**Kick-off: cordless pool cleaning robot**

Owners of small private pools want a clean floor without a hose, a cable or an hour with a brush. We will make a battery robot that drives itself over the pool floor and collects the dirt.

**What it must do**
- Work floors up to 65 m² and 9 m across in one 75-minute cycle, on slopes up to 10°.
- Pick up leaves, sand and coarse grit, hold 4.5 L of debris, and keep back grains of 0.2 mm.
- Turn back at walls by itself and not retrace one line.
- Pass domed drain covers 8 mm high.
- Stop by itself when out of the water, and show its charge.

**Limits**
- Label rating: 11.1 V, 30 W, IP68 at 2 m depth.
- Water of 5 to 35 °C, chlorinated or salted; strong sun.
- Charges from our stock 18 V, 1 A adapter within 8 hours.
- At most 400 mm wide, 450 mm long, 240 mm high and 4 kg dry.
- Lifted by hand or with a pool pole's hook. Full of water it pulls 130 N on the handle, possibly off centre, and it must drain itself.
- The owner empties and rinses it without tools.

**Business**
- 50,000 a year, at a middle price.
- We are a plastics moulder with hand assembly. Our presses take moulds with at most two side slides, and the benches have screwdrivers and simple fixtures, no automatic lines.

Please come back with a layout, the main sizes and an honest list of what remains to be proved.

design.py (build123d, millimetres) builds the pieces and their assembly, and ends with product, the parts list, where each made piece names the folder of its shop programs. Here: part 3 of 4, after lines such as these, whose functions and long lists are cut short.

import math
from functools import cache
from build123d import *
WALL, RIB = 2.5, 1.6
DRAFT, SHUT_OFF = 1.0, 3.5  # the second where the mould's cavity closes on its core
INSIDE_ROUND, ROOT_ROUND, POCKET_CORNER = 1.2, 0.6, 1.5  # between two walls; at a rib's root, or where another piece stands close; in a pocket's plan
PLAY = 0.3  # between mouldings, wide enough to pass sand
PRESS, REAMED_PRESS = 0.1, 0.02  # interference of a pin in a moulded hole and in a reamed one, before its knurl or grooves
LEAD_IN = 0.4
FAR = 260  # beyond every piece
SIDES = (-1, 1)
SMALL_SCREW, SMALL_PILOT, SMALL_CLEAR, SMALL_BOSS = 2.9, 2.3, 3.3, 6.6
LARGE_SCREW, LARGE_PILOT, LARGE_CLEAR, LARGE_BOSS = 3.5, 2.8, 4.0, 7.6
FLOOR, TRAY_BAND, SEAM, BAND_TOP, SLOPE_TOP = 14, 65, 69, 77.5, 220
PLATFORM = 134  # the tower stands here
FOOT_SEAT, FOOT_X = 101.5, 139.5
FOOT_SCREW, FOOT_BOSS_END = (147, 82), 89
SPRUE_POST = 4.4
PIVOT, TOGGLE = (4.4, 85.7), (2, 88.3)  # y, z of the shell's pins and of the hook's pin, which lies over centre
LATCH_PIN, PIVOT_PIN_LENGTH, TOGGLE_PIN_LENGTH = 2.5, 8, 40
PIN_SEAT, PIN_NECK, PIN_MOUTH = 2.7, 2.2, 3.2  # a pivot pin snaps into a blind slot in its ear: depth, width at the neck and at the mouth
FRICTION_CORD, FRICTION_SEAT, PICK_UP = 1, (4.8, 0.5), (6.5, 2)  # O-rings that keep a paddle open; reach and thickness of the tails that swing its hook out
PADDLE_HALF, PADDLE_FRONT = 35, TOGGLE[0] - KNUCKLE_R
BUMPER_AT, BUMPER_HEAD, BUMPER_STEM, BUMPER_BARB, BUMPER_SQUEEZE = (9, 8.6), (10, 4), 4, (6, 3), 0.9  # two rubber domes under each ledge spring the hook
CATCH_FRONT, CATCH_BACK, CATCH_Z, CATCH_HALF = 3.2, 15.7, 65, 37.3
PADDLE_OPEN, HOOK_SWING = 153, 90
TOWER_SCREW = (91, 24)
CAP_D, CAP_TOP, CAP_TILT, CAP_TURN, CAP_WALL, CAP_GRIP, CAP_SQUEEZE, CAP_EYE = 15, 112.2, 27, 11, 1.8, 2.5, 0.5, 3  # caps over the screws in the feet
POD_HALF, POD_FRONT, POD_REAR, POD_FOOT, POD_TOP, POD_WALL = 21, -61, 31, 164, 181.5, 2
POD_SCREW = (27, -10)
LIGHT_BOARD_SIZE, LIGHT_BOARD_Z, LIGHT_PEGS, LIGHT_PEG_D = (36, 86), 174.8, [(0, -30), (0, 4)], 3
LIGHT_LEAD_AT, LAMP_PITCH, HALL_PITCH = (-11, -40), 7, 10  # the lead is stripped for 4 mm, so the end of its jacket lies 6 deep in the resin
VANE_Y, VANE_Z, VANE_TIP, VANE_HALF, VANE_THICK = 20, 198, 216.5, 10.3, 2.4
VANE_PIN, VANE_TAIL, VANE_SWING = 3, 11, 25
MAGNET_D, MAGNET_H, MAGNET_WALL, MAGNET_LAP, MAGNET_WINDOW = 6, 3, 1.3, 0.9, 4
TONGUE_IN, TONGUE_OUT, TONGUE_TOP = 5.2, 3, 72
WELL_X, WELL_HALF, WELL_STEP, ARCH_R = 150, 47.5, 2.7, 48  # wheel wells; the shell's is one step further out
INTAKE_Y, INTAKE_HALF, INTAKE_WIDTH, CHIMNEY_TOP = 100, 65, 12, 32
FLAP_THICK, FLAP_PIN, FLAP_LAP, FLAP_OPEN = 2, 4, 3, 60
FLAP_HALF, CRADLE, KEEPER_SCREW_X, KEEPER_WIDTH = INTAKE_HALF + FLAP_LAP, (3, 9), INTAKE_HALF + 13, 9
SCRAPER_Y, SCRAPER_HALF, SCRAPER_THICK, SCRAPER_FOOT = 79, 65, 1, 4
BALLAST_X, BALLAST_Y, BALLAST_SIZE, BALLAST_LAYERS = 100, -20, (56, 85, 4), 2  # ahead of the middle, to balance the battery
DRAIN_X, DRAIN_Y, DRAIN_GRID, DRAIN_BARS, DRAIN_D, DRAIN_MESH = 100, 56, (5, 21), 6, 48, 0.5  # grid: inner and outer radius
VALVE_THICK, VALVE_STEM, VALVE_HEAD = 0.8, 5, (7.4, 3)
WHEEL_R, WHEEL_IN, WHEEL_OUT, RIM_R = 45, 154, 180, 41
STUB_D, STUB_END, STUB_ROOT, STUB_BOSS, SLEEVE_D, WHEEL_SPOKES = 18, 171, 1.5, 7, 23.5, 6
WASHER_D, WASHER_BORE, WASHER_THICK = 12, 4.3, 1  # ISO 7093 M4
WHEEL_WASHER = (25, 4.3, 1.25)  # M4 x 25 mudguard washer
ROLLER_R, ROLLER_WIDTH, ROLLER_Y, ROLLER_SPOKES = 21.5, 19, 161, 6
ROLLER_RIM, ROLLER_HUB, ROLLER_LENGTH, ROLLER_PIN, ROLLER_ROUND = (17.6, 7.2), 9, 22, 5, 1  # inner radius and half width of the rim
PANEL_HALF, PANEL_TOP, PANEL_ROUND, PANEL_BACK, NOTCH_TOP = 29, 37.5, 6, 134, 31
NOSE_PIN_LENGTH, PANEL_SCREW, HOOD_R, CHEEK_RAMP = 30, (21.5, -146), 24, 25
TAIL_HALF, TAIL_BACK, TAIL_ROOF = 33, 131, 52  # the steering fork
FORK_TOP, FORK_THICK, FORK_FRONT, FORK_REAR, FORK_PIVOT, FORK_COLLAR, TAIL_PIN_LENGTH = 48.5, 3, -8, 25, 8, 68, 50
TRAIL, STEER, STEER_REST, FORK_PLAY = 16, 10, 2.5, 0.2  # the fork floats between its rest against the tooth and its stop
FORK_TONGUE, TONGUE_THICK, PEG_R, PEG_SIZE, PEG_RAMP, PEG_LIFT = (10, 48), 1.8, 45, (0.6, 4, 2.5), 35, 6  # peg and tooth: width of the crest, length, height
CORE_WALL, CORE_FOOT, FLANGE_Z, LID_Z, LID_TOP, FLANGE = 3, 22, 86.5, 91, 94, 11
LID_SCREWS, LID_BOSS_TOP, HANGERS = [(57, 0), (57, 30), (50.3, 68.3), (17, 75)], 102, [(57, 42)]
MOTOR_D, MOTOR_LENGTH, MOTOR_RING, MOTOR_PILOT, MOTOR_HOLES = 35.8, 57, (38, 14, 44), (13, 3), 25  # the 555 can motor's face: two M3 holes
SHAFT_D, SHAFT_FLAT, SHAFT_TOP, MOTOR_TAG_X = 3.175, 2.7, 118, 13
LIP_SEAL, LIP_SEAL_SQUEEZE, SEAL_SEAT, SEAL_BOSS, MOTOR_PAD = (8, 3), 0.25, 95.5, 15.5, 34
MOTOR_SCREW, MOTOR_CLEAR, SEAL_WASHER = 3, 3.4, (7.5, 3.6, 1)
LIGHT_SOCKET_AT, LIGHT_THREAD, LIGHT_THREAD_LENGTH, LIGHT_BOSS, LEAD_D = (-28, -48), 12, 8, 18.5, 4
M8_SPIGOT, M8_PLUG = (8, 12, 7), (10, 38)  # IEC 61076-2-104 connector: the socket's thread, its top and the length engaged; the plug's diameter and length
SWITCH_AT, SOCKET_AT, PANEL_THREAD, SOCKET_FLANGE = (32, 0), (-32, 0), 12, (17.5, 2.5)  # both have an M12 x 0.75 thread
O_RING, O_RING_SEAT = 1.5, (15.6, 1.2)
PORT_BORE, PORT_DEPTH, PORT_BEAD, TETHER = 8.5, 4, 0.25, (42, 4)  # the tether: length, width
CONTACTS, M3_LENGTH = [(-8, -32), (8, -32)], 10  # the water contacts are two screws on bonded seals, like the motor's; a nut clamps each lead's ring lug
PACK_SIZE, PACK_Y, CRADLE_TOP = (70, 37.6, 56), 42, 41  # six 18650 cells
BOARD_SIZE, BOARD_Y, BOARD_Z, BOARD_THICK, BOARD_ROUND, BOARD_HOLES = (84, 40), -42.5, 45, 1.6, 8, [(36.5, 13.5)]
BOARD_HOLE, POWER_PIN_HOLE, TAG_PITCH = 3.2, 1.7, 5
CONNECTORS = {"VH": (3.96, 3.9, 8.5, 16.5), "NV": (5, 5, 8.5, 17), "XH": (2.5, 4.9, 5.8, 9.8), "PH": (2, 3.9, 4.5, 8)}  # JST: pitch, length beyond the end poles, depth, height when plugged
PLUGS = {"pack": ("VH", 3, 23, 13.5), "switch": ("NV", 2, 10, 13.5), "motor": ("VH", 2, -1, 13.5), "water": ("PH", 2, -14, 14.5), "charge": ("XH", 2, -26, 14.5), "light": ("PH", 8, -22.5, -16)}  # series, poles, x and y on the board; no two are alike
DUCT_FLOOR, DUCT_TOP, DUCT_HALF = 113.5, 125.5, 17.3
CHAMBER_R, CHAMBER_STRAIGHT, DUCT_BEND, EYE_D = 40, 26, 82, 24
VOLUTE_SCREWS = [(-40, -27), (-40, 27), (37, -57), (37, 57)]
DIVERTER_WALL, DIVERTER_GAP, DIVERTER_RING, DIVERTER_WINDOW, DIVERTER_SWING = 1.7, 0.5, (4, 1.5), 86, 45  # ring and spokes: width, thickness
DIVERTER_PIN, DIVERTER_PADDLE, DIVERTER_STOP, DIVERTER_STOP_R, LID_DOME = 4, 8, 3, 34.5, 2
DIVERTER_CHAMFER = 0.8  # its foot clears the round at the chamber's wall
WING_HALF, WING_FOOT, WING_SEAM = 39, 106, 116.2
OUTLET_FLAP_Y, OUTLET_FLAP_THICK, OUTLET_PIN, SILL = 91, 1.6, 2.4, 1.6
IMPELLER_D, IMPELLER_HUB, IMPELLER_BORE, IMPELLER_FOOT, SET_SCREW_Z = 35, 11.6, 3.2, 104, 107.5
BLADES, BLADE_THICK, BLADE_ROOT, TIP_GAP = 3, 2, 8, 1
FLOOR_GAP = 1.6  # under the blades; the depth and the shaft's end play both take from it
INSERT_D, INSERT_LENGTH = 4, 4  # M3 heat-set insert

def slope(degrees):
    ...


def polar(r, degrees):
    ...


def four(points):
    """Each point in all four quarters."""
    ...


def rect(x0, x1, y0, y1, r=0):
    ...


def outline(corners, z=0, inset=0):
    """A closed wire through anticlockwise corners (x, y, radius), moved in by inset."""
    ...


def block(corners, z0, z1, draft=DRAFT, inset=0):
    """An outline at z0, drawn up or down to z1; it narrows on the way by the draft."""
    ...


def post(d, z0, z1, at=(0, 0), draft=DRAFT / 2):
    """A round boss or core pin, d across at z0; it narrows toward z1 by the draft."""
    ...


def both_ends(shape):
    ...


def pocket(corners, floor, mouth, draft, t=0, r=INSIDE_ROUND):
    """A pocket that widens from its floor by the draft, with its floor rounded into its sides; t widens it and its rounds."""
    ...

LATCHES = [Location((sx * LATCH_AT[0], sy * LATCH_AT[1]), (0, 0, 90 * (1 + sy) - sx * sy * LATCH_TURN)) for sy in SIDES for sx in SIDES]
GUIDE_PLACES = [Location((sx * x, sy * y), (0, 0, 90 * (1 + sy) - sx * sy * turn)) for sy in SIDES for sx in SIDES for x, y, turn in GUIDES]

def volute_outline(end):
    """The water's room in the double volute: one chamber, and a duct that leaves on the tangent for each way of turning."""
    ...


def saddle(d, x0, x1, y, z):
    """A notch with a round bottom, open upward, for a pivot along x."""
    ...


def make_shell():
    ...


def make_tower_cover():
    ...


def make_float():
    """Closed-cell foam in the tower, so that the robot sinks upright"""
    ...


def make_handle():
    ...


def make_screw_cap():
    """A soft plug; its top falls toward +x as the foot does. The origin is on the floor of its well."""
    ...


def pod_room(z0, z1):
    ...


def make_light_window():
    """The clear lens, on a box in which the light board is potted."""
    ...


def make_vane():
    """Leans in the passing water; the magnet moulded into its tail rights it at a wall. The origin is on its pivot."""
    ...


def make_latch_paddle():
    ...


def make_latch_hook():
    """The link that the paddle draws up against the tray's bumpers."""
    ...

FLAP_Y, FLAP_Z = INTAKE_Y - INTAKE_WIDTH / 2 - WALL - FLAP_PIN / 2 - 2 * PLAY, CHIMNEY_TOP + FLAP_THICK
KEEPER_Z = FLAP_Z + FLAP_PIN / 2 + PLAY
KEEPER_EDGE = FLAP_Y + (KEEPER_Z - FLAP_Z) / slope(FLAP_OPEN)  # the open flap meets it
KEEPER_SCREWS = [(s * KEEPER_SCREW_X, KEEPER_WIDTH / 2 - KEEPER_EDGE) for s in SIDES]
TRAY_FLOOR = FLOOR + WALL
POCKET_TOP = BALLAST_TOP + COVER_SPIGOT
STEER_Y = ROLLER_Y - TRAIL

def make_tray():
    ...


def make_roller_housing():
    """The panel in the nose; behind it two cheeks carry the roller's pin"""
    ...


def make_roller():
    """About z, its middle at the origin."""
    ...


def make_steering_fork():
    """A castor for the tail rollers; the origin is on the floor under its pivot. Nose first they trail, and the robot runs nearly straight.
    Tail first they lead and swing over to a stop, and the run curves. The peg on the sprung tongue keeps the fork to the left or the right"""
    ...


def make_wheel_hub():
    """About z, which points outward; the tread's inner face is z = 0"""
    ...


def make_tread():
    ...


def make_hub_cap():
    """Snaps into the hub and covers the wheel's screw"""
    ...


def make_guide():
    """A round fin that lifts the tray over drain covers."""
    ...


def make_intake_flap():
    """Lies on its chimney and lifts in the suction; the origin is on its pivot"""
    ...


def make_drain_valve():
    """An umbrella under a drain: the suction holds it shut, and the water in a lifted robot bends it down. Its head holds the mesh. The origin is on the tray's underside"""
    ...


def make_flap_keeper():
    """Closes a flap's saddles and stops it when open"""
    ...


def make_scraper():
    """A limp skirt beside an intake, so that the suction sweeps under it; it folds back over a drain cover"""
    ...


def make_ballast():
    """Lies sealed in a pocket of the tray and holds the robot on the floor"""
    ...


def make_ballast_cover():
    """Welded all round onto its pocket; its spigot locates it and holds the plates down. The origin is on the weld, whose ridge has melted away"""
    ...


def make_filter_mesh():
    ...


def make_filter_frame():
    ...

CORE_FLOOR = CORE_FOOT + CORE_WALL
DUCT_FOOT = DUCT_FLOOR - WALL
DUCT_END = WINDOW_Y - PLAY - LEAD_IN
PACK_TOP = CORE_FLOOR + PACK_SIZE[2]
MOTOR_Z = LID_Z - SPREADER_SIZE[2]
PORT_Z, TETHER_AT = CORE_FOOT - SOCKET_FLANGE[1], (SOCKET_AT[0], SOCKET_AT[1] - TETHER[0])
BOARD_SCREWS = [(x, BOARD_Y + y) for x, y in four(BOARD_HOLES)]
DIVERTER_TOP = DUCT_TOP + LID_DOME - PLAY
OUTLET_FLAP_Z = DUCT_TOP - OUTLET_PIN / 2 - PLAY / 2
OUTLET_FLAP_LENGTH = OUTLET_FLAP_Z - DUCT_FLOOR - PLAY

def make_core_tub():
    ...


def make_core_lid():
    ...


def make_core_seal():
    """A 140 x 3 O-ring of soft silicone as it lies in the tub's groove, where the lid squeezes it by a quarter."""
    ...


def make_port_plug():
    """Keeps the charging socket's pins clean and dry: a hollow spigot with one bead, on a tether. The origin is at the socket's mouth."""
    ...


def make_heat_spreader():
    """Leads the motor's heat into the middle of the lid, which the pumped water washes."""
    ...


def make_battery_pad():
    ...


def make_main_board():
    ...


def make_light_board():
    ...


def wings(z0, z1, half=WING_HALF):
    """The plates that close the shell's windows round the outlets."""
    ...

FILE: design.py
def make_volute_base():
    with BuildPart() as base:
        add(block(volute_outline(DUCT_END - WALL), DUCT_FOOT, DUCT_TOP, inset=-WALL - PLAY / 2).intersect(block(rect(-FAR, FAR, -DUCT_END + PRESS, DUCT_END - PRESS), DUCT_FOOT, DUCT_TOP)).solid())
        add([*wings(DUCT_FOOT, WING_SEAM), *wings(DUCT_FOOT, WING_FOOT)])
        for x, y in VOLUTE_SCREWS:
            add([post(SMALL_BOSS + 1, DUCT_FOOT, DUCT_TOP, (x, y), DRAFT), block(rect(*sorted((x, 0)), y - WALL / 2, y + WALL / 2), DUCT_FOOT, DUCT_TOP - 1)])
            fillet([edge for edge in base.edges(Select.NEW) if abs((edge @ 0).Z - (edge @ 1).Z) > WALL], ROOT_ROUND)
        add(pocket(volute_outline(FAR), DUCT_FLOOR, DUCT_TOP, DRAFT), mode=Mode.SUBTRACT)
        add([post(SMALL_CLEAR, DUCT_FOOT, DUCT_TOP, at, -DRAFT / 2) for at in VOLUTE_SCREWS], mode=Mode.SUBTRACT)
        # the eye, with a lead-in for the water
        with Locations(Plane((0, 0, DUCT_FOOT), z_dir=(0, 0, -1))):
            CounterSinkHole(EYE_D / 2, EYE_D / 2 + 1, counter_sink_angle=90)
        # the diverter's stops
        paddle = DIVERTER_WALL / 2 - (DIVERTER_TOP - DIVERTER_RING[1] - DUCT_FLOOR - DIVERTER_STOP) * slope(DRAFT)
        stop = 180 - DIVERTER_SWING - math.degrees(math.asin((paddle + DIVERTER_STOP / 2) / DIVERTER_STOP_R))
        add([post(DIVERTER_STOP, DUCT_FLOOR - 1, DUCT_FLOOR + DIVERTER_STOP, polar(DIVERTER_STOP_R, s * stop), 0) for s in SIDES])
        # a sill and two saddles for each outlet flap
        behind = OUTLET_FLAP_Y - OUTLET_FLAP_THICK / 2
        add(both_ends(block(rect(-DUCT_HALF - 1, DUCT_HALF + 1, behind - SILL, behind), DUCT_FLOOR - 1, DUCT_FLOOR + SILL, 0)))
        add(both_ends(saddle(OUTLET_PIN + PLAY, -WING_HALF, WING_HALF, OUTLET_FLAP_Y, OUTLET_FLAP_Z)), mode=Mode.SUBTRACT)
    return base.part


def make_volute_lid():
    with BuildPart() as lid:
        with BuildSketch(Plane.XY.offset(DUCT_TOP)):
            add(Face(outline(volute_outline(DUCT_END - WALL - 1), 0, -WALL)))
            for x, y in VOLUTE_SCREWS:
                with Locations((x / 2, y)):
                    SlotCenterToCenter(abs(x), SMALL_BOSS + 2)
            with Locations(*VOLUTE_SCREWS):
                Circle(SMALL_CLEAR / 2, mode=Mode.SUBTRACT)
        extrude(amount=WALL)
        # a dome over the diverter's spokes, with the bearing for its pin
        add(post(2 * (CHAMBER_R + WALL - PLAY), DUCT_TOP + WALL, DUCT_TOP + WALL + LID_DOME, draft=3 * DRAFT))
        add(post(2 * CHAMBER_R + 2 * PLAY, DUCT_TOP, DUCT_TOP + LID_DOME, draft=DRAFT), mode=Mode.SUBTRACT)
        with Locations(Plane((0, 0, DUCT_TOP + LID_DOME), z_dir=(0, 0, -1))):
            CounterSinkHole((DIVERTER_PIN + PLAY) / 2, (DIVERTER_PIN + PLAY) / 2 + LEAD_IN, counter_sink_angle=90)
        # the wings straddle the ducts and so locate the lid
        add([*wings(DUCT_TOP, PLATFORM - WALL - PLAY), *wings(DUCT_TOP, WING_SEAM + PLAY)])
        add(block(rect(-DUCT_HALF, DUCT_HALF, -FAR, FAR), DUCT_TOP, WING_SEAM, -DRAFT, -WALL - PLAY / 2), mode=Mode.SUBTRACT)
    return lid.part

def make_diverter():
    """A sleeve at the wall of the chamber, on open spokes and a centre pin. The swirl drags it round by its paddle, so that it covers the duct which doesn't leave on the tangent.
    Its window faces +x at mid travel."""
    (width, thick), r, half = DIVERTER_RING, CHAMBER_R - DIVERTER_GAP, DIVERTER_WINDOW / 2
    under, flare = DIVERTER_TOP - thick, (DIVERTER_TOP - DUCT_FLOOR) * slope(DRAFT)
    with BuildPart() as diverter:
        with BuildSketch(Plane.XZ):
            Polygon((r - DIVERTER_WALL + flare, DUCT_FLOOR), (r - DIVERTER_CHAMFER, DUCT_FLOOR), (r, DUCT_FLOOR + DIVERTER_CHAMFER), (r + flare, DIVERTER_TOP), (r - width, DIVERTER_TOP), (r - width, under), (r - DIVERTER_WALL, under), align=None)
        revolve(axis=Axis.Z)
        with BuildSketch(Plane.XY.offset(under)):
            Circle(DIVERTER_PIN)
            with PolarLocations(0, 3, 180):
                Rectangle(r - 1, width, align=(Align.MIN, Align.CENTER))
        extrude(amount=thick)
        add(post(DIVERTER_PIN, DIVERTER_TOP, DUCT_TOP + LID_DOME + WALL))
        add(block(rect(PLAY - r, DIVERTER_WALL + DIVERTER_PADDLE - r, -DIVERTER_WALL / 2, DIVERTER_WALL / 2), under, DUCT_FLOOR + PLAY))
        add(block([(0, 0), polar(3 * r, -half), polar(3 * r, half)], under, DUCT_FLOOR, -DRAFT), mode=Mode.SUBTRACT)
    return diverter.part


def make_outlet_flap():
    """Keeps leaves and backflow out of the idle duct. The origin is on its pivot."""
    with BuildPart() as flap:
        with BuildSketch(Plane.XZ) as plate:
            Rectangle(2 * (DUCT_HALF - PLAY), OUTLET_FLAP_LENGTH, align=(Align.CENTER, Align.MAX))
            fillet(plate.vertices().group_by(Axis.Y)[0], INSIDE_ROUND - PLAY)
        extrude(amount=OUTLET_FLAP_THICK / 2, both=True)
        Cylinder(OUTLET_PIN / 2, 2 * (DUCT_HALF + WALL), rotation=(0, 90, 0))
    return flap.part


def impeller_bore():
    """Reamed; the end of the shaft seats in the drill's point."""
    r = IMPELLER_BORE / 2
    return turned((0, IMPELLER_FOOT), (r + LEAD_IN, IMPELLER_FOOT), (r, IMPELLER_FOOT + LEAD_IN), (r, SHAFT_TOP), (0, SHAFT_TOP + r * slope(31)))


def insert_hole():
    """Drilled across the hub into the bore."""
    start = SHAFT_FLAT - SHAFT_D / 2
    return turned((0, start - INSERT_D / 2 * slope(31)), (INSERT_D / 2, start), (INSERT_D / 2, IMPELLER_HUB), (0, IMPELLER_HUB)).moved(Location((0, 0, SET_SCREW_Z), (0, 90, 0)))


def make_impeller():
    """Straight radial blades under a disc, so that it pumps either way round."""
    top = DUCT_TOP - TIP_GAP
    under = top - BLADE_THICK
    with BuildPart() as impeller:
        with BuildSketch(Plane.XZ):
            hub, hollow = IMPELLER_HUB / 2, IMPELLER_HUB / 2 - WALL
            Polygon((0, IMPELLER_FOOT), (hub, IMPELLER_FOOT), (hub + PLAY, under - 2), (hub + 2 * PLAY, under), (IMPELLER_D / 2, under), (IMPELLER_D / 2, top), (hollow + 1, top), (hollow, SHAFT_TOP + WALL), (0, SHAFT_TOP + WALL), align=None)
        revolve(axis=Axis.Z)
        add(post(SPRUE_POST - 1, SHAFT_TOP + WALL, top, draft=2 * DRAFT))  # the stub of the sprue
        with PolarLocations(0, BLADES, 180 / BLADES):
            add(block(rect(BLADE_ROOT, IMPELLER_D / 2 - PRESS, -BLADE_THICK / 2, BLADE_THICK / 2, 0.9), under, DUCT_FLOOR + FLOOR_GAP))
        add([impeller_bore(), insert_hole()], mode=Mode.SUBTRACT)
    return impeller.part


# ================================================================ Bought parts


def turned(*profile):
    """A plain round part from its half section (r, z)."""
    with BuildPart() as part:
        with BuildSketch(Plane.XZ):
            Polygon(*profile, align=None)
        revolve(axis=Axis.Z)
    return part.part


def make_screw(d, length, point=0.8):
    """A pan head with a cross recess; point is the length of the tip in diameters."""
    r, height, tip = 0.95 * d, 0.82 * d, d * point
    with BuildPart() as screw:
        add(turned((0, -length), (max(d / 2 - tip / 2, d / 10), -length), (d / 2, tip - length), (d / 2, 0), (r, 0), (r, height / 2), (0.65 * r, height), (0, height)))
        with Locations(Location((0, 0, height)), Location((0, 0, height), (0, 0, 90))):
            Box(d, d / 4, height, mode=Mode.SUBTRACT)
    return screw.part


def make_pin(d, length):
    """A chamfered pin; grooves and knurls are left smooth"""
    c = d / 10
    return turned((0, 0), (d / 2 - c, 0), (d / 2, c), (d / 2, length - c), (d / 2 - c, length), (0, length))


def make_washer(outside, bore, thick):
    return turned((bore / 2, 0), (outside / 2, 0), (outside / 2, thick), (bore / 2, thick))


def make_bumper():
    """A push-in rubber dome; the panel's face is z = 0, and the stem points to +z."""
    (head, height), (barb, rise), stem, grip = BUMPER_HEAD, BUMPER_BARB, BUMPER_STEM / 2, SEAM - CATCH_Z
    with BuildPart() as bumper:
        with BuildSketch(Plane.XZ):
            with BuildLine():
                TangentArc((0, -height), (head / 2, 0), tangent=(1, 0))
                Polyline((head / 2, 0), (stem, 0), (stem, grip), (barb / 2, grip), (stem / 2, grip + rise), (0, grip + rise), (0, -height))
            make_face()
        revolve(axis=Axis.Z)
    return bumper.part


def make_nut(d, flats, height):
    """A plain hexagon nut"""
    with BuildPart() as nut:
        with BuildSketch():
            RegularPolygon(flats / 2, 6, major_radius=False)
            Circle(d / 2, mode=Mode.SUBTRACT)
        extrude(amount=height)
    return nut.part


def make_insert():
    """Heat-set, M3; its outer face is z = 0."""
    return turned((MOTOR_SCREW / 2, -INSERT_LENGTH), (INSERT_D / 2, -INSERT_LENGTH), (INSERT_D / 2, 0), (MOTOR_SCREW / 2, 0))


def make_set_screw():
    """ISO 4026 M3 x 4"""
    with BuildPart() as screw:
        add(turned((0, -4), (1.15, -4), (1.5, -3.65), (1.5, 0), (0, 0)))
        with BuildSketch():
            RegularPolygon(0.75, 6, major_radius=False)
        extrude(amount=-1.5, mode=Mode.SUBTRACT)
    return screw.part


def make_o_ring(bore, cord):
    with BuildPart() as ring:
        Torus((bore + cord) / 2, cord / 2)
    return ring.part


def make_lip_seal():
    r, height = LIP_SEAL[0] / 2, LIP_SEAL[1]
    return turned((SHAFT_D / 2 + PLAY, 0), (r, 0), (r, height), (r - 0.8, height), (r - 0.8, 0.9), (SHAFT_D / 2 + 0.9, 0.9), (SHAFT_D / 2 + 0.7, height - PLAY), (SHAFT_D / 2, height - PLAY), (SHAFT_D / 2, height - 1))


def make_motor():
    """Can, flux ring, bearing bosses and solder tags; the mounting face is z = 0."""
    (ring, ring_top, ring_foot), (pilot, rise), r, bore = MOTOR_RING, MOTOR_PILOT, MOTOR_D / 2, SHAFT_D / 2 + 0.02
    with BuildPart() as motor:
        add(turned((bore, rise), (pilot / 2, rise), (pilot / 2, 0), (r - 1, 0), (r, -1), (r, -ring_top), (ring / 2, -ring_top), (ring / 2, -ring_foot), (r, -ring_foot), (r, -MOTOR_LENGTH),
                   (pilot / 2, -MOTOR_LENGTH), (pilot / 2, -MOTOR_LENGTH - rise), (bore, -MOTOR_LENGTH - rise)))
        with GridLocations(MOTOR_HOLES, 0, 2, 1):
            Hole(MOTOR_SCREW / 2, 2 * MOTOR_SCREW)
        with Locations(*((s * MOTOR_TAG_X, 0, -MOTOR_LENGTH) for s in SIDES)):
            Box(0.5, 3, 4.5, align=(Align.CENTER, Align.CENTER, Align.MAX))
    return motor.part


def make_motor_shaft():
    with BuildPart() as shaft:
        add(post(SHAFT_D, MOTOR_Z - MOTOR_LENGTH - MOTOR_PILOT[1] - 1, SHAFT_TOP, draft=0))
        add(block(rect(SHAFT_FLAT - SHAFT_D / 2, SHAFT_D, -SHAFT_D, SHAFT_D), IMPELLER_FOOT - 1, SHAFT_TOP, 0), mode=Mode.SUBTRACT)
    return shaft.part


def make_battery():
    """Three cells high and two deep, in a shrink sleeve."""
    with BuildPart() as pack:
        with BuildSketch(Plane.YZ):
            RectangleRounded(PACK_SIZE[1], PACK_SIZE[2], PACK_SIZE[1] / 4, align=(Align.CENTER, Align.MIN))
        extrude(amount=PACK_SIZE[0] / 2, both=True)
    return pack.part


def make_light_socket():
    """An M8 panel socket, potted behind its contacts; the lid's face is z = 0. Contacts and keyway are left out"""
    d, top, _ = M8_SPIGOT
    with BuildPart() as socket:
        add(turned((0, -LIGHT_THREAD_LENGTH), (LIGHT_THREAD / 2, -LIGHT_THREAD_LENGTH), (LIGHT_THREAD / 2, 1), (d / 2, 1), (d / 2, top), (0, top)))
        with BuildSketch():
            RegularPolygon(17 / 2, 6, major_radius=False)
        extrude(amount=3.5)
    return socket.part


def make_light_plug():
    """Moulded onto the light's lead, with a coupling nut; its mouth is z = 0."""
    (d, _, engaged), (outside, length) = M8_SPIGOT, M8_PLUG
    return turned((d / 2, 0), (outside / 2, 0), (outside / 2, 10), (d / 2, 10), (d / 2, 11), (outside / 2, 11), (outside / 2, length - 3), (LEAD_D / 2 + 1, length), (0, length), (0, engaged), (d / 2, engaged))


def make_switch():
    """The panel's face is z = 0, and the button points to +z."""
    with BuildPart() as switch:
        add(turned((0, -16), (5, -16), (5, -11), (PANEL_THREAD / 2, -11), (PANEL_THREAD / 2, 0), (8.75, 0), (8.75, 1), (7.5, 2.5), (4.7, 2.5), (4.7, 2), (4.5, 2), (4.5, 4), (0, 4.5)))
        with Locations(*((s * TAG_PITCH / 2, 0, -16) for s in SIDES)):
            Box(0.5, 2.8, 5, align=(Align.CENTER, Align.CENTER, Align.MAX))
    return switch.part


def make_socket():
    """Two pins of unlike size, moulded into a blind cup, so that it is tight with nothing in it; the panel's face is z = 0."""
    (flange, height), cup = SOCKET_FLANGE, -7
    with BuildPart() as socket:
        add(turned((0, -11), (PANEL_THREAD / 2, -11), (PANEL_THREAD / 2, 0), (flange / 2, 0), (flange / 2, height), (PORT_BORE / 2 + LEAD_IN, height), (PORT_BORE / 2, height - LEAD_IN), (PORT_BORE / 2, cup), (0, cup)))
        add([post(d, cup, cup + 5, (s * 2, 0), 0) for s, d in zip(SIDES, (1.5, 2))])
        with Locations(*((s * TAG_PITCH / 2, 0, -11) for s in SIDES)):
            Box(0.5, 2, 4, align=(Align.CENTER, Align.CENTER, Align.MAX))
    return socket.part


def make_connector(series, poles):
    """A JST header with its keyed plug in it, standing on the board."""
    pitch, ends, depth, height = CONNECTORS[series]
    with BuildPart() as connector:
        Box((poles - 1) * pitch + ends, depth, height * 0.6, align=(Align.CENTER, Align.CENTER, Align.MIN))
        Box((poles - 1) * pitch + ends - 1, depth - 1.5, height, align=(Align.CENTER, Align.CENTER, Align.MIN))
        with Locations((0, -depth / 2 + 0.5, 0)):  # its key and latch
            Box(pitch, 1, height * 0.9, align=(Align.CENTER, Align.CENTER, Align.MIN))
    return connector.part


def make_potting():
    """Clear resin that seals the light pod. It flows round the board and over its parts too; only the layer under the board is drawn"""
    with BuildPart() as resin:
        add(pod_room(POD_FOOT + LEAD_IN, LIGHT_BOARD_Z))
        add(post(LEAD_D, POD_FOOT, LIGHT_BOARD_Z, LIGHT_LEAD_AT, 0), mode=Mode.SUBTRACT)
    return resin.part


# ================================================================ Where things stand

DOWN, ACROSS = (180, 0, 0), (0, 90, 0)
HALF_TURNS = [Location((0, 0, 0), (0, 0, angle)) for angle in (180, 0)]  # a piece drawn at the right or rear, then as drawn
WHEELS = [turn * Location((WHEEL_IN, 0, WHEEL_R), ACROSS) for turn in HALF_TURNS]
FORK = Location((0, STEER_Y, 0), (0, 0, STEER_REST))
ROLLERS = [Location((0, -ROLLER_Y, ROLLER_R)), *(FORK * Location((s * (ROLLER_LENGTH + PLAY) / 2, TRAIL, ROLLER_R)) for s in SIDES)]
LIGHT_PLUG_Z = LID_TOP + M8_SPIGOT[1] - M8_SPIGOT[2]
STUB_LENGTH = STUB_END - WHEEL_IN
BOARD_TOP = BOARD_Z + BOARD_THICK


def spot(place, x, y, z):
    return list((place * Location((x, y, z))).position)


def way(place, x, y, z):
    return [a - b for a, b in zip(spot(place, x, y, z), spot(place, 0, 0, 0))]


def copies(name, count):
    return [f"{name}-{k + 1}" for k in range(count)]


def plug(name):
    series, poles, x, y = PLUGS[name]
    return Location((x, BOARD_Y + y, BOARD_TOP)) * make_connector(series, poles)


def pole(name, k):
    """Where a wire leaves a plug."""
    series, poles, x, y = PLUGS[name]
    pitch, _, _, height = CONNECTORS[series]
    return [x + (k - (poles - 1) / 2) * pitch, BOARD_Y + y, BOARD_TOP + height]


def wire(d, colour, *points):
    return {"d": d, "finish": f"{colour} plastic", "through": [["top", list(point), list(heading)] for point, heading in points]}


def put(names, come, travel):
    return {"put": [names] if isinstance(names, str) else names, "from": list(come), "travel": travel}


if __name__ == "__main__":
    short_screw, middle_screw, long_screw = (make_screw(SMALL_SCREW, length) for length in (9.5, 13, 25))
    stout_screw, hanger_screw = (make_screw(LARGE_SCREW, length) for length in (13, 19))
    paddle, hook, guide, roller, cap = make_latch_paddle(), make_latch_hook(), make_guide(), make_roller(), make_screw_cap()
    hub, tread, hub_cap, ballast = make_wheel_hub(), make_tread(), make_hub_cap(), make_ballast()
    seal_washer, m3_screw, panel_nut = make_washer(*SEAL_WASHER), make_screw(MOTOR_SCREW, M3_LENGTH, 0.12), make_nut(PANEL_THREAD, 18, 6)
    o_ring, friction_ring, bumper = make_o_ring(LIGHT_THREAD, O_RING), make_o_ring(LATCH_PIN, FRICTION_CORD), make_bumper()
    assembly = Compound(children=[
        Location() * make_tray(),  # Tray-1
        Location() * make_shell(),  # Shell-1
        Location() * make_tower_cover(),  # Tower cover-1
        Location((0, 0, PLATFORM)) * make_float(),  # Float-1
        Location() * make_handle(),  # Handle-1
        *[Location((x, y, FOOT_SEAT + WALL), (0, 0, 90 - math.copysign(90, x) + math.copysign(CAP_TURN, x * y))) * cap for x, y in four([FOOT_SCREW])],  # Screw cap
        Location() * make_light_window(),  # Light window-1
        Location((0, 0, LIGHT_BOARD_Z)) * make_light_board(),  # Light board-1
        Location() * make_potting(),  # Potting-1
        Location((0, VANE_Y, VANE_Z)) * make_vane(),  # Vane-1
        Location((0, VANE_Y + MAGNET_H / 2, VANE_Z - VANE_TAIL), (90, 0, 0)) * make_pin(MAGNET_D, MAGNET_H),  # Magnet-1
        *[place * paddle for place in LATCHES],  # Latch paddle
        *[place * hook for place in LATCHES],  # Latch hook
        *[place * Location((s * (PADDLE_HALF + PLAY + PIN_SEAT), *PIVOT), (0, -s * 90, 0)) * make_pin(LATCH_PIN, PIVOT_PIN_LENGTH) for place in LATCHES for s in SIDES],  # Pivot pin
        *[place * Location((-TOGGLE_PIN_LENGTH / 2, *TOGGLE), ACROSS) * make_pin(LATCH_PIN, TOGGLE_PIN_LENGTH) for place in LATCHES],  # Toggle pin
        *[place * Location((s * (PADDLE_HALF + (PLAY - FRICTION_SEAT[1]) / 2), *PIVOT), ACROSS) * friction_ring for place in LATCHES for s in SIDES],  # Friction ring
        *[place * Location((s * BUMPER_AT[0], BUMPER_AT[1], CATCH_Z)) * bumper for place in LATCHES for s in SIDES],  # Bumper
        *[place * hub for place in WHEELS],  # Wheel hub
        *[place * tread for place in WHEELS],  # Tread
        *[place * hub_cap for place in WHEELS],  # Hub cap
        Location() * make_roller_housing(),  # Roller housing-1
        FORK * make_steering_fork(),  # Steering fork-1
        *[place * Location((0, 0, 0), ACROSS) * roller for place in ROLLERS],  # Roller
        Location((-NOSE_PIN_LENGTH / 2, -ROLLER_Y, ROLLER_R), ACROSS) * make_pin(ROLLER_PIN, NOSE_PIN_LENGTH),  # Nose pin-1
        FORK * Location((-TAIL_PIN_LENGTH / 2, TRAIL, ROLLER_R), ACROSS) * make_pin(ROLLER_PIN, TAIL_PIN_LENGTH),  # Tail pin-1
        *[place * guide for place in GUIDE_PLACES],  # Guide
        HALF_TURNS[0] * Location((0, FLAP_Y, FLAP_Z)) * make_intake_flap(),  # Intake flap-1
        HALF_TURNS[0] * Location((0, KEEPER_EDGE - KEEPER_WIDTH / 2, KEEPER_Z)) * make_flap_keeper(),  # Flap keeper-1
        HALF_TURNS[0] * Location((0, SCRAPER_Y + SCRAPER_THICK / 2, 0), (90, 0, 0)) * make_scraper(),  # Scraper-1
        *[Location((s * DRAIN_X, DRAIN_Y, TRAY_FLOOR - DRAIN_MESH)) * make_washer(DRAIN_D, VALVE_STEM, DRAIN_MESH) for s in SIDES],  # Drain mesh
        *[Location((s * DRAIN_X, DRAIN_Y, FLOOR)) * make_drain_valve() for s in SIDES],  # Drain valve
        *[Location((s * BALLAST_X, BALLAST_Y, TRAY_FLOOR + k * BALLAST_SIZE[2])) * ballast for k in range(BALLAST_LAYERS) for s in SIDES],  # Ballast
        *[Location((s * BALLAST_X, BALLAST_Y, POCKET_TOP)) * make_ballast_cover() for s in SIDES],  # Ballast cover
        Location() * make_filter_frame(),  # Filter frame-1
        Location() * make_filter_mesh(),  # Filter mesh-1
        Location() * make_core_tub(),  # Core tub-1
        Location() * make_core_lid(),  # Core lid-1
        Location() * make_core_seal(),  # Core seal-1
        *[Location((*at, CORE_FOOT - SEAL_WASHER[2]), DOWN) * m3_screw for at in CONTACTS],  # Water contact
        *[Location((*at, CORE_FLOOR)) * make_nut(MOTOR_SCREW, 5.5, 2.4) for at in CONTACTS],  # Contact nut
        Location((*SOCKET_AT, PORT_Z)) * make_port_plug(),  # Port plug-1
        Location((*TETHER_AT, PORT_Z - RIB), DOWN) * short_screw,  # Tether screw-1
        Location((*SOCKET_AT, CORE_FOOT), DOWN) * make_socket(),  # Charging socket-1
        Location((*SOCKET_AT, CORE_FLOOR)) * panel_nut,  # Socket nut-1
        Location((*SWITCH_AT, CORE_FOOT), DOWN) * make_switch(),  # Power switch-1
        Location((*SWITCH_AT, CORE_FLOOR)) * panel_nut,  # Switch nut-1
        Location((*SWITCH_AT, CORE_FOOT + O_RING_SEAT[1] / 2)) * o_ring,  # O-ring-1
        Location((*LIGHT_SOCKET_AT, LID_TOP - O_RING_SEAT[1] / 2)) * o_ring,  # O-ring-2
        Location((*SOCKET_AT, CORE_FOOT + O_RING_SEAT[1] / 2)) * o_ring,  # O-ring-3
        Location((*LIGHT_SOCKET_AT, LID_TOP)) * make_light_socket(),  # Light socket-1
        Location((*LIGHT_SOCKET_AT, LIGHT_PLUG_Z)) * make_light_plug(),  # Light plug-1
        Location((0, PACK_Y, CORE_FLOOR)) * make_battery(),  # Battery-1
        Location((0, PACK_Y, PACK_TOP)) * make_battery_pad(),  # Battery pad-1
        Location((0, BOARD_Y, BOARD_Z)) * make_main_board(),  # Main board-1
        plug("pack"),  # Battery connector-1
        plug("switch"),  # Switch connector-1
        plug("motor"),  # Motor connector-1
        plug("water"),  # Water connector-1
        plug("charge"),  # Charge connector-1
        plug("light"),  # Light connector-1
        Location((0, 0, MOTOR_Z)) * make_heat_spreader(),  # Heat spreader-1
        Location((0, 0, MOTOR_Z)) * make_motor(),  # Motor-1
        Location() * make_motor_shaft(),  # Motor shaft-1
        *[Location((0, 0, SEAL_SEAT + k * LIP_SEAL[1])) * make_lip_seal() for k in range(2)],  # Lip seal
        Location() * make_volute_base(),  # Volute base-1
        Location() * make_volute_lid(),  # Volute lid-1
        *[turn * Location((0, OUTLET_FLAP_Y, OUTLET_FLAP_Z)) * make_outlet_flap() for turn in HALF_TURNS],  # Outlet flap
        Location() * make_diverter(),  # Diverter-1
        Location() * make_impeller(),  # Impeller-1
        Location((IMPELLER_HUB / 2, 0, SET_SCREW_Z), ACROSS) * make_insert(),  # Insert-1
        Location((SHAFT_FLAT - SHAFT_D / 2 + 4, 0, SET_SCREW_Z), ACROSS) * make_set_screw(),  # Set screw-1
        *[Location((s * MOTOR_HOLES / 2, 0, SEAL_SEAT)) * seal_washer for s in SIDES],  # Seal washer
        *[Location((*at, CORE_FOOT - SEAL_WASHER[2])) * seal_washer for at in CONTACTS],  # Seal washer
        *[Location((s * MOTOR_HOLES / 2, 0, SEAL_SEAT + SEAL_WASHER[2])) * m3_screw for s in SIDES],  # Motor screw
        *[Location((*at, FLANGE_Z), DOWN) * middle_screw for at in four(LID_SCREWS)],  # Lid screw
        *[Location((*at, FLANGE_Z), DOWN) * hanger_screw for at in four(HANGERS)],  # Core screw
        *[Location((*at, BOARD_TOP)) * short_screw for at in BOARD_SCREWS],  # Board screw
        *[Location((*at, DUCT_TOP + WALL)) * long_screw for at in VOLUTE_SCREWS],  # Volute screw
        *[Location((*at, PLATFORM - WALL), DOWN) * middle_screw for at in four([TOWER_SCREW])],  # Tower screw
        *[Location((*at, FOOT_SEAT + WALL)) * stout_screw for at in four([FOOT_SCREW])],  # Handle screw
        *[Location((s * POD_SCREW[0], POD_SCREW[1], POD_TOP - POD_WALL), DOWN) * short_screw for s in SIDES],  # Window screw
        *[Location((*at, KEEPER_Z + WALL)) * short_screw for at in KEEPER_SCREWS],  # Keeper screw
        *[Location((s * PANEL_SCREW[0], PANEL_SCREW[1], PANEL_TOP + WALL)) * short_screw for s in SIDES],  # Housing screw
        *[place * Location((0, 0, STUB_LENGTH)) * make_washer(*WHEEL_WASHER) for place in WHEELS],  # Wheel washer
        *[place * Location((0, 0, STUB_LENGTH + WHEEL_WASHER[2])) * stout_screw for place in WHEELS],  # Wheel screw
        Location((0, STEER_Y, FORK_COLLAR + PLAY)) * make_washer(WASHER_D, WASHER_BORE, WASHER_THICK),  # Washer-1
        Location((0, STEER_Y, FORK_COLLAR + PLAY + WASHER_THICK)) * stout_screw,  # Fork screw-1
    ])

    BLUE, BLACK, GREEN, STEEL = "#55697b plastic", "#1f2022 plastic", "#86c226 plastic", "stainless steel"
    X, Y, Z = (1, 0, 0), (0, 1, 0), (0, 0, 1)
    LEFT, FORE, BELOW = (-1, 0, 0), (0, -1, 0), (0, 0, -1)
    A4 = "stainless steel 316"
    MOTOR = "brushed DC motor 555, 12 V 30 W, 45 mN m at 3000 rpm, with two bearings"
    ENDS, CORNERS = {"front": -1, "rear": 1}, range(1, len(LATCHES) + 1)
    UNLATCHED = {f"{joint} {k}": angle for k in CORNERS for joint, angle in (("latch", PADDLE_OPEN), ("hook", HOOK_SWING))}
    LIFT = 120  # the core is then clear of the filter
    LOOP_R, LOOP_Z = 30, 151
    TAG_Z = MOTOR_Z - MOTOR_LENGTH - 2.5
    OUTLET_OPEN = 90 + math.degrees(math.asin((DUCT_TOP - OUTLET_FLAP_Z) / math.hypot(OUTLET_FLAP_LENGTH, OUTLET_FLAP_THICK / 2)) - math.atan2(OUTLET_FLAP_THICK / 2, OUTLET_FLAP_LENGTH))

    def made(name, material, finish):
        return {name: {"folder": name.lower().replace(" ", "_"), "material": material, "finish": finish}}

    def bought(name, what, finish=STEEL, **more):
        return {name: {"bought": what, "finish": finish, **more}}

    def running(s, turns):
        out, idle = ("rear", "front") if s < 0 else ("front", "rear")
        return {"impeller": 360 * turns, "diverter": -s * DIVERTER_SWING, f"{out} outlet": 85, f"{idle} outlet": 0, "intake": 45, "vane": s * VANE_SWING,
                "steering": (STEER - STEER_REST) * (s > 0)}

    product = {
        "name": "Cordless jet-driven pool floor robot",
        "yearly": 50000,
        "pieces": {
            **made("Tray", "ASA", BLACK), **made("Shell", "ASA", BLUE), **made("Tower cover", "ASA", BLUE), **made("Handle", "ASA", BLUE), **made("Screw cap", "TPE", BLUE),
            **made("Float", "foam", "white foam"), **made("Light window", "PC", "#7fe6c0 clear"), **made("Light board", "FR4", "green"), **made("Vane", "acetal (POM)", GREEN),
            **made("Latch paddle", "ASA", BLUE), **made("Latch hook", "ASA", BLUE),
            **made("Wheel hub", "PP", BLACK), **made("Tread", "TPE", "black rubber"), **made("Hub cap", "PP", BLACK),
            **made("Roller housing", "ASA", BLACK), **made("Steering fork", "acetal (POM)", BLACK), **made("Roller", "acetal (POM)", GREEN), **made("Guide", "acetal (POM)", GREEN),
            **made("Intake flap", "acetal (POM)", "grey plastic"), **made("Flap keeper", "ASA", BLACK), **made("Scraper", "rubber EPDM", "black rubber"), **made("Ballast", "mild steel S235", "zinc steel"),
            **made("Ballast cover", "ASA", BLACK), **made("Drain valve", "silicone", "black rubber"), **made("Filter frame", "ABS", "white plastic"),
            **made("Core tub", "PC-ABS", "dark grey plastic"), **made("Core lid", "PC-ABS", "dark grey plastic"), **made("Heat spreader", "aluminium 5052-H32", "aluminium"),
            **made("Port plug", "silicone", "black rubber"), **made("Battery pad", "foam", "black foam"), **made("Main board", "FR4", "green"),
            **made("Volute base", "ABS", BLACK), **made("Volute lid", "ABS", BLACK), **made("Diverter", "acetal (POM)", BLACK), **made("Outlet flap", "acetal (POM)", BLACK), **made("Impeller", "PA6-GF30", BLACK),
            **bought("Filter mesh", "woven filter mesh 180 um, stainless steel 316, cut from the roll", material=A4, grams=45),
            **bought("Drain mesh", "rimmed filter disc 48 x 5, 180 um, stainless steel 316", material=A4, grams=2),
            **bought("Motor", MOTOR, "zinc steel", grams=225, threads=[{"male": False, "d": MOTOR_SCREW, "pitch": 0.5, "from": [s * MOTOR_HOLES / 2, 0, 0], "to": [s * MOTOR_HOLES / 2, 0, -2 * MOTOR_SCREW]} for s in SIDES]),
            **bought("Motor shaft", MOTOR, material=A4),
            **bought("Lip seal", "shaft lip seal 3.175 x 8 x 3, FKM, with a stainless garter spring", "black rubber", material="rubber FKM"),
            **bought("Battery", "lithium-ion battery pack 3S2P 18650, 11.1 V 4.4 Ah, with protection board and thermistor", "blue plastic", grams=295),
            **bought("Power switch", "sealed latching push switch 12 mm, IP68, 24 V 5 A", material=A4, grams=12, threads=[{"male": True, "d": PANEL_THREAD, "pitch": 0.75, "from": [0, 0, 0], "to": [0, 0, -11]}]),
            **bought("Charging socket", "sealed 2-pin charging socket 12 mm, keyed, IP68 when open, 24 V 3 A", BLACK, grams=5, threads=[{"male": True, "d": PANEL_THREAD, "pitch": 0.75, "from": [0, 0, 0], "to": [0, 0, -11]}]),
            **bought("Switch nut", "ISO4035 M12x0.75"), **bought("Socket nut", "ISO4035 M12x0.75"), **bought("Water contact", "ISO7045 M3x10", material=A4), **bought("Contact nut", "ISO4032 M3", material=A4),
            **bought("Light socket", "sealed M8 panel socket, 8-pole, keyed, IP68 when open, with an M12 x 1.5 thread and flying leads", BLACK, grams=8,
                     threads=[{"male": True, "d": LIGHT_THREAD, "pitch": 1.5, "from": [0, 0, 0], "to": [0, 0, -LIGHT_THREAD_LENGTH]},
                              {"male": True, "d": M8_SPIGOT[0], "pitch": 1, "from": [0, 0, M8_SPIGOT[1]], "to": [0, 0, M8_SPIGOT[1] - M8_SPIGOT[2] - 1]}]),
            **bought("Light plug", "sealed M8 plug, 8-pole, keyed, IP68, moulded onto its lead", BLACK, grams=6, threads=[{"male": False, "d": M8_SPIGOT[0], "pitch": 1, "from": [0, 0, 0], "to": [0, 0, M8_SPIGOT[2]]}]),
            **bought("Core seal", "O-ring 140 x 3, silicone 50 Shore A", "red rubber", material="silicone"),
            **bought("O-ring", "ORING 12x1.5", "black rubber", material="rubber EPDM"), **bought("Magnet", "MAGNET 6x3", "black paint"),  # epoxy coated
            **bought("Friction ring", "ORING 2.5x1", "black rubber", material="rubber EPDM"), **bought("Bumper", "push-in rubber bumper 10 x 4, for a 4 mm hole in a 4 mm panel, EPDM 70 Shore A", "black rubber", material="rubber EPDM"),
            **bought("Potting", "clear polyurethane potting resin", "clear", material="resin", grams=48),
            **bought("Battery connector", "JST VH 3-pole header and keyed plug, 10 A", "white plastic", grams=2),
            **bought("Switch connector", "JST NV 2-pole header and keyed plug, 10 A", "white plastic", grams=1.5),
            **bought("Motor connector", "JST VH 2-pole header and keyed plug, 10 A", "white plastic", grams=1.5),
            **bought("Water connector", "JST PH 2-pole header and keyed plug, 2 A", "white plastic", grams=0.5),
            **bought("Charge connector", "JST XH 2-pole header and keyed plug, 3 A", "red plastic", grams=0.5),
            **bought("Light connector", "JST PH 8-pole header and keyed plug, 2 A", "white plastic", grams=1),
            **bought("Pivot pin", "parallel pin ISO 2338 2.5 x 8, A4", material=A4), **bought("Toggle pin", "knurled pin 2.5 x 40, centre knurl, A4", material=A4),
            **bought("Nose pin", "knurled pin 5 x 30, end knurl, A4", material=A4), **bought("Tail pin", "knurled pin 5 x 50, end knurl, A4", material=A4),
            **bought("Washer", "ISO 7093 M4 large washer, A4", material=A4), **bought("Wheel washer", "mudguard washer 4.3 x 25 x 1.25, A4", material=A4),
            **bought("Seal washer", "bonded seal 3.6 x 7.5 x 1 for M3, A4 with EPDM", material=A4),
            **bought("Insert", "INSERT M3x4", material=A4), **bought("Set screw", "ISO4026 M3x4", material=A4), **bought("Motor screw", "ISO7045 M3x10", material=A4),  # both screws have a locking patch
            **{name: {"bought": f"TAPPING {size}", "finish": STEEL, "material": A4} for size, names in {
                "2.9x9.5": ("Board screw", "Window screw", "Keeper screw", "Housing screw", "Tether screw"), "2.9x13": ("Lid screw", "Tower screw"), "2.9x25": ("Volute screw",),
                "3.5x13": ("Handle screw", "Wheel screw", "Fork screw"), "3.5x19": ("Core screw",)}.items() for name in names},
        },

        "bodies": {
            "tray": ["Tray-1"],
            "top": ["Shell-1", "Tower cover-1", "Float-1", "Handle-1", "Light window-1", "Light board-1", "Potting-1", "Core tub-1", "Core lid-1", "Core seal-1", "Port plug-1", "Charging socket-1",
                    "Socket nut-1", "Power switch-1", "Switch nut-1", "Tether screw-1", "Light socket-1", "Light plug-1", "Battery-1", "Battery pad-1", "Main board-1", "Heat spreader-1", "Motor-1", "Volute base-1", "Volute lid-1",
                    *(f"{name} connector-1" for name in ("Battery", "Switch", "Motor", "Water", "Charge", "Light")),
                    *(copy for name, count in {"Screw cap": 4, "Pivot pin": 8, "Water contact": 2, "Contact nut": 2, "O-ring": 3, "Lip seal": 2, "Seal washer": 4, "Motor screw": 2, "Lid screw": len(four(LID_SCREWS)), "Core screw": 4,
                                               "Board screw": 4, "Volute screw": 4, "Tower screw": 4, "Handle screw": 4, "Window screw": 2}.items() for copy in copies(name, count))],
            "filter": ["Filter frame-1", "Filter mesh-1"],
            "impeller": ["Motor shaft-1", "Impeller-1", "Insert-1", "Set screw-1"],
            "diverter": ["Diverter-1"],
            "vane": ["Vane-1", "Magnet-1"],
            **{f"{side} wheel": [f"Wheel hub-{k}", f"Tread-{k}", f"Hub cap-{k}"] for k, side in ((1, "left"), (2, "right"))},
            "nose roller": ["Roller-1"], "left tail roller": ["Roller-2"], "right tail roller": ["Roller-3"],
            "fork": ["Steering fork-1", "Tail pin-1", "Washer-1", "Fork screw-1"],
            "intake": ["Intake flap-1"], **{f"{end} outlet": [f"Outlet flap-{k}"] for k, end in enumerate(ENDS, 1)},
            **{f"paddle {k}": [f"Latch paddle-{k}", f"Friction ring-{2 * k - 1}", f"Friction ring-{2 * k}"] for k in CORNERS},
            **{f"hook {k}": [f"Latch hook-{k}", f"Toggle pin-{k}"] for k in CORNERS},
        },
        "joins": [
            *([copy, "Handle-1", "press"] for copy in copies("Screw cap", 4)), *([copy, "Shell-1", "snap"] for copy in copies("Pivot pin", 8)),
            *([f"Toggle pin-{k}", f"Latch hook-{k}", "press"] for k in CORNERS),
            ["Potting-1", "Light board-1", "glue"], ["Potting-1", "Light window-1", "glue"], ["Vane-1", "Magnet-1", "overmould"],  # it is magnetised after moulding
            *([f"Tread-{k}", f"Wheel hub-{k}", "overmould"] for k in (1, 2)), *([f"Hub cap-{k}", f"Wheel hub-{k}", "snap"] for k in (1, 2)),
            ["Nose pin-1", "Roller housing-1", "press"], ["Tail pin-1", "Steering fork-1", "press"],
            *([copy, "Tray-1", "snap"] for name, count in {"Guide": 8, "Bumper": 8, "Scraper": 1, "Drain valve": 2}.items() for copy in copies(name, count)),
            ["Insert-1", "Impeller-1", "press"],  # its knurl is melted in
            ["Filter frame-1", "Filter mesh-1", "overmould"],
            *([copy, "Tray-1", "weld"] for copy in copies("Ballast cover", 2)), ["Port plug-1", "Charging socket-1", "press"],
            *([copy, "Core lid-1", "press"] for copy in copies("Lip seal", 2)), ["Battery pad-1", "Battery-1", "glue"],
            *([f"{name} connector-1", "Main board-1", "solder"] for name in ("Battery", "Switch", "Motor", "Water", "Charge", "Light")),
        ],
        "joints": [
            {"name": "lift", "type": "slide", "on": "tray", "moves": "top", "at": [0, 0, SEAM], "axis": Z, "range": [0, LIFT], "comes_out": True, "holds_by": "hand", "after": UNLATCHED},
            {"name": "filter", "type": "slide", "on": "tray", "moves": "filter", "at": [0, 0, TONGUE_TOP], "axis": Z, "range": [0, LIFT / 4], "comes_out": True, "holds_by": "hand", "after": {**UNLATCHED, "lift": LIFT}},
            {"name": "impeller", "type": "hinge", "on": "top", "moves": "impeller", "at": [0, 0, LID_Z], "axis": Z},
            {"name": "diverter", "type": "hinge", "on": "top", "moves": "diverter", "at": [0, 0, DUCT_FLOOR], "axis": Z, "range": [-DIVERTER_SWING, DIVERTER_SWING], "holds_by": "load"},
            {"name": "vane", "type": "hinge", "on": "top", "moves": "vane", "at": [0, VANE_Y, VANE_Z], "axis": X, "range": [-VANE_SWING, VANE_SWING], "holds_by": "load"},
            *({"name": f"{side} wheel", "type": "hinge", "on": "tray", "moves": f"{side} wheel", "at": [s * (WELL_X + STUB_END) / 2, 0, WHEEL_R], "axis": X} for s, side in zip(SIDES, ("left", "right"))),
            {"name": "steering", "type": "hinge", "on": "tray", "moves": "fork", "at": [0, STEER_Y, TAIL_ROOF], "axis": Z, "range": [s * STEER - STEER_REST for s in SIDES], "after": {"peg": PEG_LIFT}, "holds_by": "load"},
            *({"name": name, "type": "hinge", "on": on, "moves": name, "at": spot(place, 0, 0, 0), "axis": way(place, *X)}
              for name, on, place in zip(("nose roller", "left tail roller", "right tail roller"), ("tray", "fork", "fork"), ROLLERS)),
            {"name": "intake", "type": "hinge", "on": "tray", "moves": "intake", "at": [0, -FLAP_Y, FLAP_Z], "axis": LEFT, "range": [0, FLAP_OPEN], "holds_by": "load"},
            *({"name": f"{end} outlet", "type": "hinge", "on": "top", "moves": f"{end} outlet", "at": [0, s * OUTLET_FLAP_Y, OUTLET_FLAP_Z], "axis": [s, 0, 0], "range": [0, OUTLET_OPEN], "holds_by": "load"} for end, s in ENDS.items()),
            # a hook stays on its bumpers until the paddle is about 100 degrees open, and is then swung out by the paddle's tails; here its two turns follow one another
            *({"name": f"latch {k}", "type": "hinge", "on": "top", "moves": f"paddle {k}", "at": spot(place, 0, *PIVOT), "axis": way(place, *LEFT), "range": [0, PADDLE_OPEN], "holds_by": [f"Latch hook-{k}", f"Bumper-{2 * k}"]} for k, place in zip(CORNERS, LATCHES)),
            *({"name": f"hook {k}", "type": "hinge", "on": f"paddle {k}", "moves": f"hook {k}", "at": spot(place, 0, *TOGGLE), "axis": way(place, *X), "range": [0, HOOK_SWING], "after": {f"latch {k}": PADDLE_OPEN}, "holds_by": "hand"} for k, place in zip(CORNERS, LATCHES)),
        ],
        "bends": [[f"Bumper-{2 * k - side}", f"Latch hook-{k}"] for k in CORNERS for side in (0, 1)],
        "limbs": [{"name": "peg", "of": "Steering fork-1", "box": [[-FORK_TONGUE[0], FORK_REAR + 1, FORK_TOP - 2 * WALL], [FORK_TONGUE[0], FORK_TONGUE[1] + 1, TAIL_ROOF]],
                   "at": spot(FORK, 0, FORK_REAR + 1, FORK_TOP - TONGUE_THICK / 2), "axis": way(FORK, *LEFT), "range": [0, PEG_LIFT]}],
        "stops": [
            {"joint": "lift", "at": 0, "between": ["Shell-1", "Tray-1"]}, {"joint": "filter", "at": 0, "between": ["Filter frame-1", "Tray-1"]},
            *({"joint": "diverter", "at": s * DIVERTER_SWING, "between": ["Diverter-1", "Volute base-1"]} for s in SIDES),
            *({"joint": "vane", "at": s * VANE_SWING, "between": ["Vane-1", "Handle-1"]} for s in SIDES),
            *({"joint": "steering", "at": s * STEER - STEER_REST, "between": ["Steering fork-1", "Tray-1"]} for s in SIDES),
            {"joint": "intake", "at": 0, "between": ["Intake flap-1", "Tray-1"]}, {"joint": "intake", "at": FLAP_OPEN, "between": ["Intake flap-1", "Flap keeper-1"]},
            *(stop for k, end in enumerate(ENDS, 1) for stop in (
                {"joint": f"{end} outlet", "at": 0, "between": [f"Outlet flap-{k}", "Volute base-1"]}, {"joint": f"{end} outlet", "at": OUTLET_OPEN, "between": [f"Outlet flap-{k}", "Volute lid-1"]})),
            *({"joint": f"latch {k}", "at": PADDLE_OPEN, "between": [f"Latch paddle-{k}", "Shell-1"]} for k in CORNERS),
            *({"joint": f"hook {k}", "at": HOOK_SWING, "between": [f"Latch hook-{k}", f"Latch paddle-{k}"]} for k in CORNERS),
        ],
        "rolls": {"along": FORE, "wheels": [["left wheel", "Tread-1"], ["right wheel", "Tread-2"], ["nose roller", "Roller-1"], ["left tail roller", "Roller-2"], ["right tail roller", "Roller-3"]]},
        "drives": [{"joint": "impeller", "by": ["Motor-1", "Motor shaft-1"], "rated": 0.045, "peak": 0.1, "speed": 18000, "brake": False}],  # direct drive, 3000 rpm: 14 W at the shaft from 22 W
        "tools": [{"on": "Tray-1", "at": [0, -INTAKE_Y, FLOOR], "payload_kg": 4.5}],  # the intake; the load is 4.5 L of wet debris
        # Supply rails
        #   Pack: 11.1 V (12.6 V full) from the battery's protection board, 2 A running, and held to 5 A at the start by the controller; battery connector, 7 A fuse, switch connector, power switch.
        #   Charge: 18 V 1 A from the charging socket, through the charge connector, a 2 A fuse and a blocking diode that keeps the socket dead, and through a second that keeps the pack off the regulator, to the main board's charger.
        #     It gives the pack 1 A and then 12.55 V, ends after 6.6 h, and charges only while the pack's thermistor reads 0 to 40 C; it needs neither switch nor controller.
        #   Logic: 5 V, 45 mA, from the main board's regulator, which is fed from behind the switch or from the charger's input, so the lamps show the charge too.
        # Loads and sensors
        #   Pump motor: the main board's H-bridge (MOSFETs for 10 A; a shunt in its return, whose amplifier gives 0.4 V an ampere to an analogue input), motor connector, two 18 AWG wires. It has no brake and no encoder.
        #   Thermistor in the pack: the battery connector's middle pole, to the charger and an analogue input. Water contacts: water connector, two wires, to an analogue input.
        #   Two linear Hall sensors and four lamps: light connector, the light socket's flying leads, light plug, and an eight-core lead to the potted light board.
        #     The sensors give the vane's lean; it counts as moving only within 4 degrees of a stop, which a vane that hangs plumb on a 15 degree slope doesn't reach.
        #     The controller reverses the pump at a wall or after 3 minutes without one, and also ends a tail-first run after a random 8 to 30 s, since its curve may meet no wall.
        #   The power switch is the only stop: it opens the pack's rail ahead of the bridge.
        "cables": [
            *(wire(d, colour, (pole("pack", k), Z), ((24 + 3 * k, -12, 78), Y), ((24 + 3 * k, PACK_Y - PACK_SIZE[1] / 2, 72), Y)) for k, (d, colour) in enumerate(((1.8, "red"), (1.2, "yellow"), (1.8, "black")))),
            *(wire(1.8, "red", (pole("switch", k), Z), ((19 + 4 * k, -17 - 2 * k, 72), (1, 1, 0)), ((SWITCH_AT[0] + s * TAG_PITCH / 2, 0, 54), BELOW), ((SWITCH_AT[0] + s * TAG_PITCH / 2, 0, CORE_FOOT + 21), BELOW)) for k, s in enumerate(SIDES)),
            *(wire(1.8, colour, (pole("motor", k), Z), ((s * 8.5 - 0.5, -23.5, 71.5), (s, 0.8, 0)), ((s * 15, -18, 62), BELOW), ((s * 15, -17, 43), BELOW), ((s * MOTOR_TAG_X, -1.5, TAG_Z), Y))
              for k, (s, colour) in enumerate(zip(SIDES, ("red", "blue")))),
            *(wire(1.4, colour, (pole("charge", k), Z), ((-31 + 3.5 * k, -14, 67), (-0.2, 1, 0)), ((SOCKET_AT[0] + s * TAG_PITCH / 2, 0, 52), BELOW), ((SOCKET_AT[0] + s * TAG_PITCH / 2, 0, CORE_FOOT + 15), BELOW))
              for k, (s, colour) in enumerate(zip(SIDES, ("red", "black")))),
            *(wire(1, "white", (pole("water", k), Z), ((-19 + 2 * k, -22, 62.5), (-0.6, 1, 0)), ((-22.5 + 2.5 * k, -16.5, 56), BELOW), ((-22 + 2.5 * k, -17, 48), BELOW), ((at[0] - 8, at[1] + 5 + 2 * k, 39.5), (1, -0.6 + 0.3 * k, 0)), ((*at, CORE_FOOT - SEAL_WASHER[2] + M3_LENGTH), BELOW))
              for k, at in enumerate(CONTACTS)),
            # the socket's leads have a loop, so that the lid can be lifted; the light's lead has one, so that its plug can be drawn down through the platform and screwed on before the core is raised
            wire(LEAD_D, "black", (pole("light", 3.5), Z), ((-8, -58.5, 68), X), ((8, -46, 69), Y), ((-5, -33.5, 70), LEFT), ((*LIGHT_SOCKET_AT, LID_TOP - LIGHT_THREAD_LENGTH), Z)),
            wire(LEAD_D, "black", ((*LIGHT_SOCKET_AT, LIGHT_PLUG_Z + M8_PLUG[1]), Z), ((-30, -32, LOOP_Z), Y), ((-LOOP_R, 0, LOOP_Z), Y), ((0, LOOP_R, LOOP_Z), X), ((LOOP_R, 0, LOOP_Z), FORE),
                 ((4, -35, LOOP_Z), (-1, -0.35, 0)), ((*LIGHT_LEAD_AT, POD_FOOT), Z), ((*LIGHT_LEAD_AT, LIGHT_BOARD_Z), Z)),
        ],
        # what is moulded over another piece (treads, filter frame, vane) comes from the mould with it; here the two are put together
        "order": [
            {"put": ["Tray-1"]},
            *(step for k, s in enumerate(SIDES, 1) for step in (
                {"group": f"wheel {k}", "steps": [{"put": [f"Wheel hub-{k}"]}, put(f"Tread-{k}", (s, 0, 0), 30)]},
                put(f"@wheel {k}", (s, 0, 0), 40), put(f"Wheel washer-{k}", (s, 0, 0), 20), put(f"Wheel screw-{k}", (s, 0, 0), 30), put(f"Hub cap-{k}", (s, 0, 0), 20))),
            {"group": "nose", "steps": [{"put": ["Roller housing-1"]}, put("Roller-1", BELOW, 50), put("Nose pin-1", X, 50)]},
            put("@nose", BELOW, 50), put(copies("Housing screw", 2), Z, 60),
            {"group": "tail", "steps": [{"put": ["Steering fork-1"]}, put("Roller-2", BELOW, 50), put("Roller-3", BELOW, 50), put("Tail pin-1", way(FORK, *X), 60)]},
            put("@tail", BELOW, 60), put("Washer-1", Z, 30), put("Fork screw-1", Z, 40),
            put(copies("Guide", 8), BELOW, 25), put("Scraper-1", BELOW, 20), put(copies("Bumper", 8), BELOW, 15),
            put(copies("Drain mesh", 2), Z, 60), put(copies("Drain valve", 2), BELOW, 15),
            put("Intake flap-1", Z, 60), put("Flap keeper-1", Z, 60), put(copies("Keeper screw", 2), Z, 60),
            put(copies("Ballast", 4)[:2], Z, 60), put(copies("Ballast", 4)[2:], Z, 60), put(copies("Ballast cover", 2), Z, 60),
            {"group": "filter", "steps": [{"put": ["Filter mesh-1"]}, put("Filter frame-1", Z, 20)]},
            put("@filter", Z, 30),
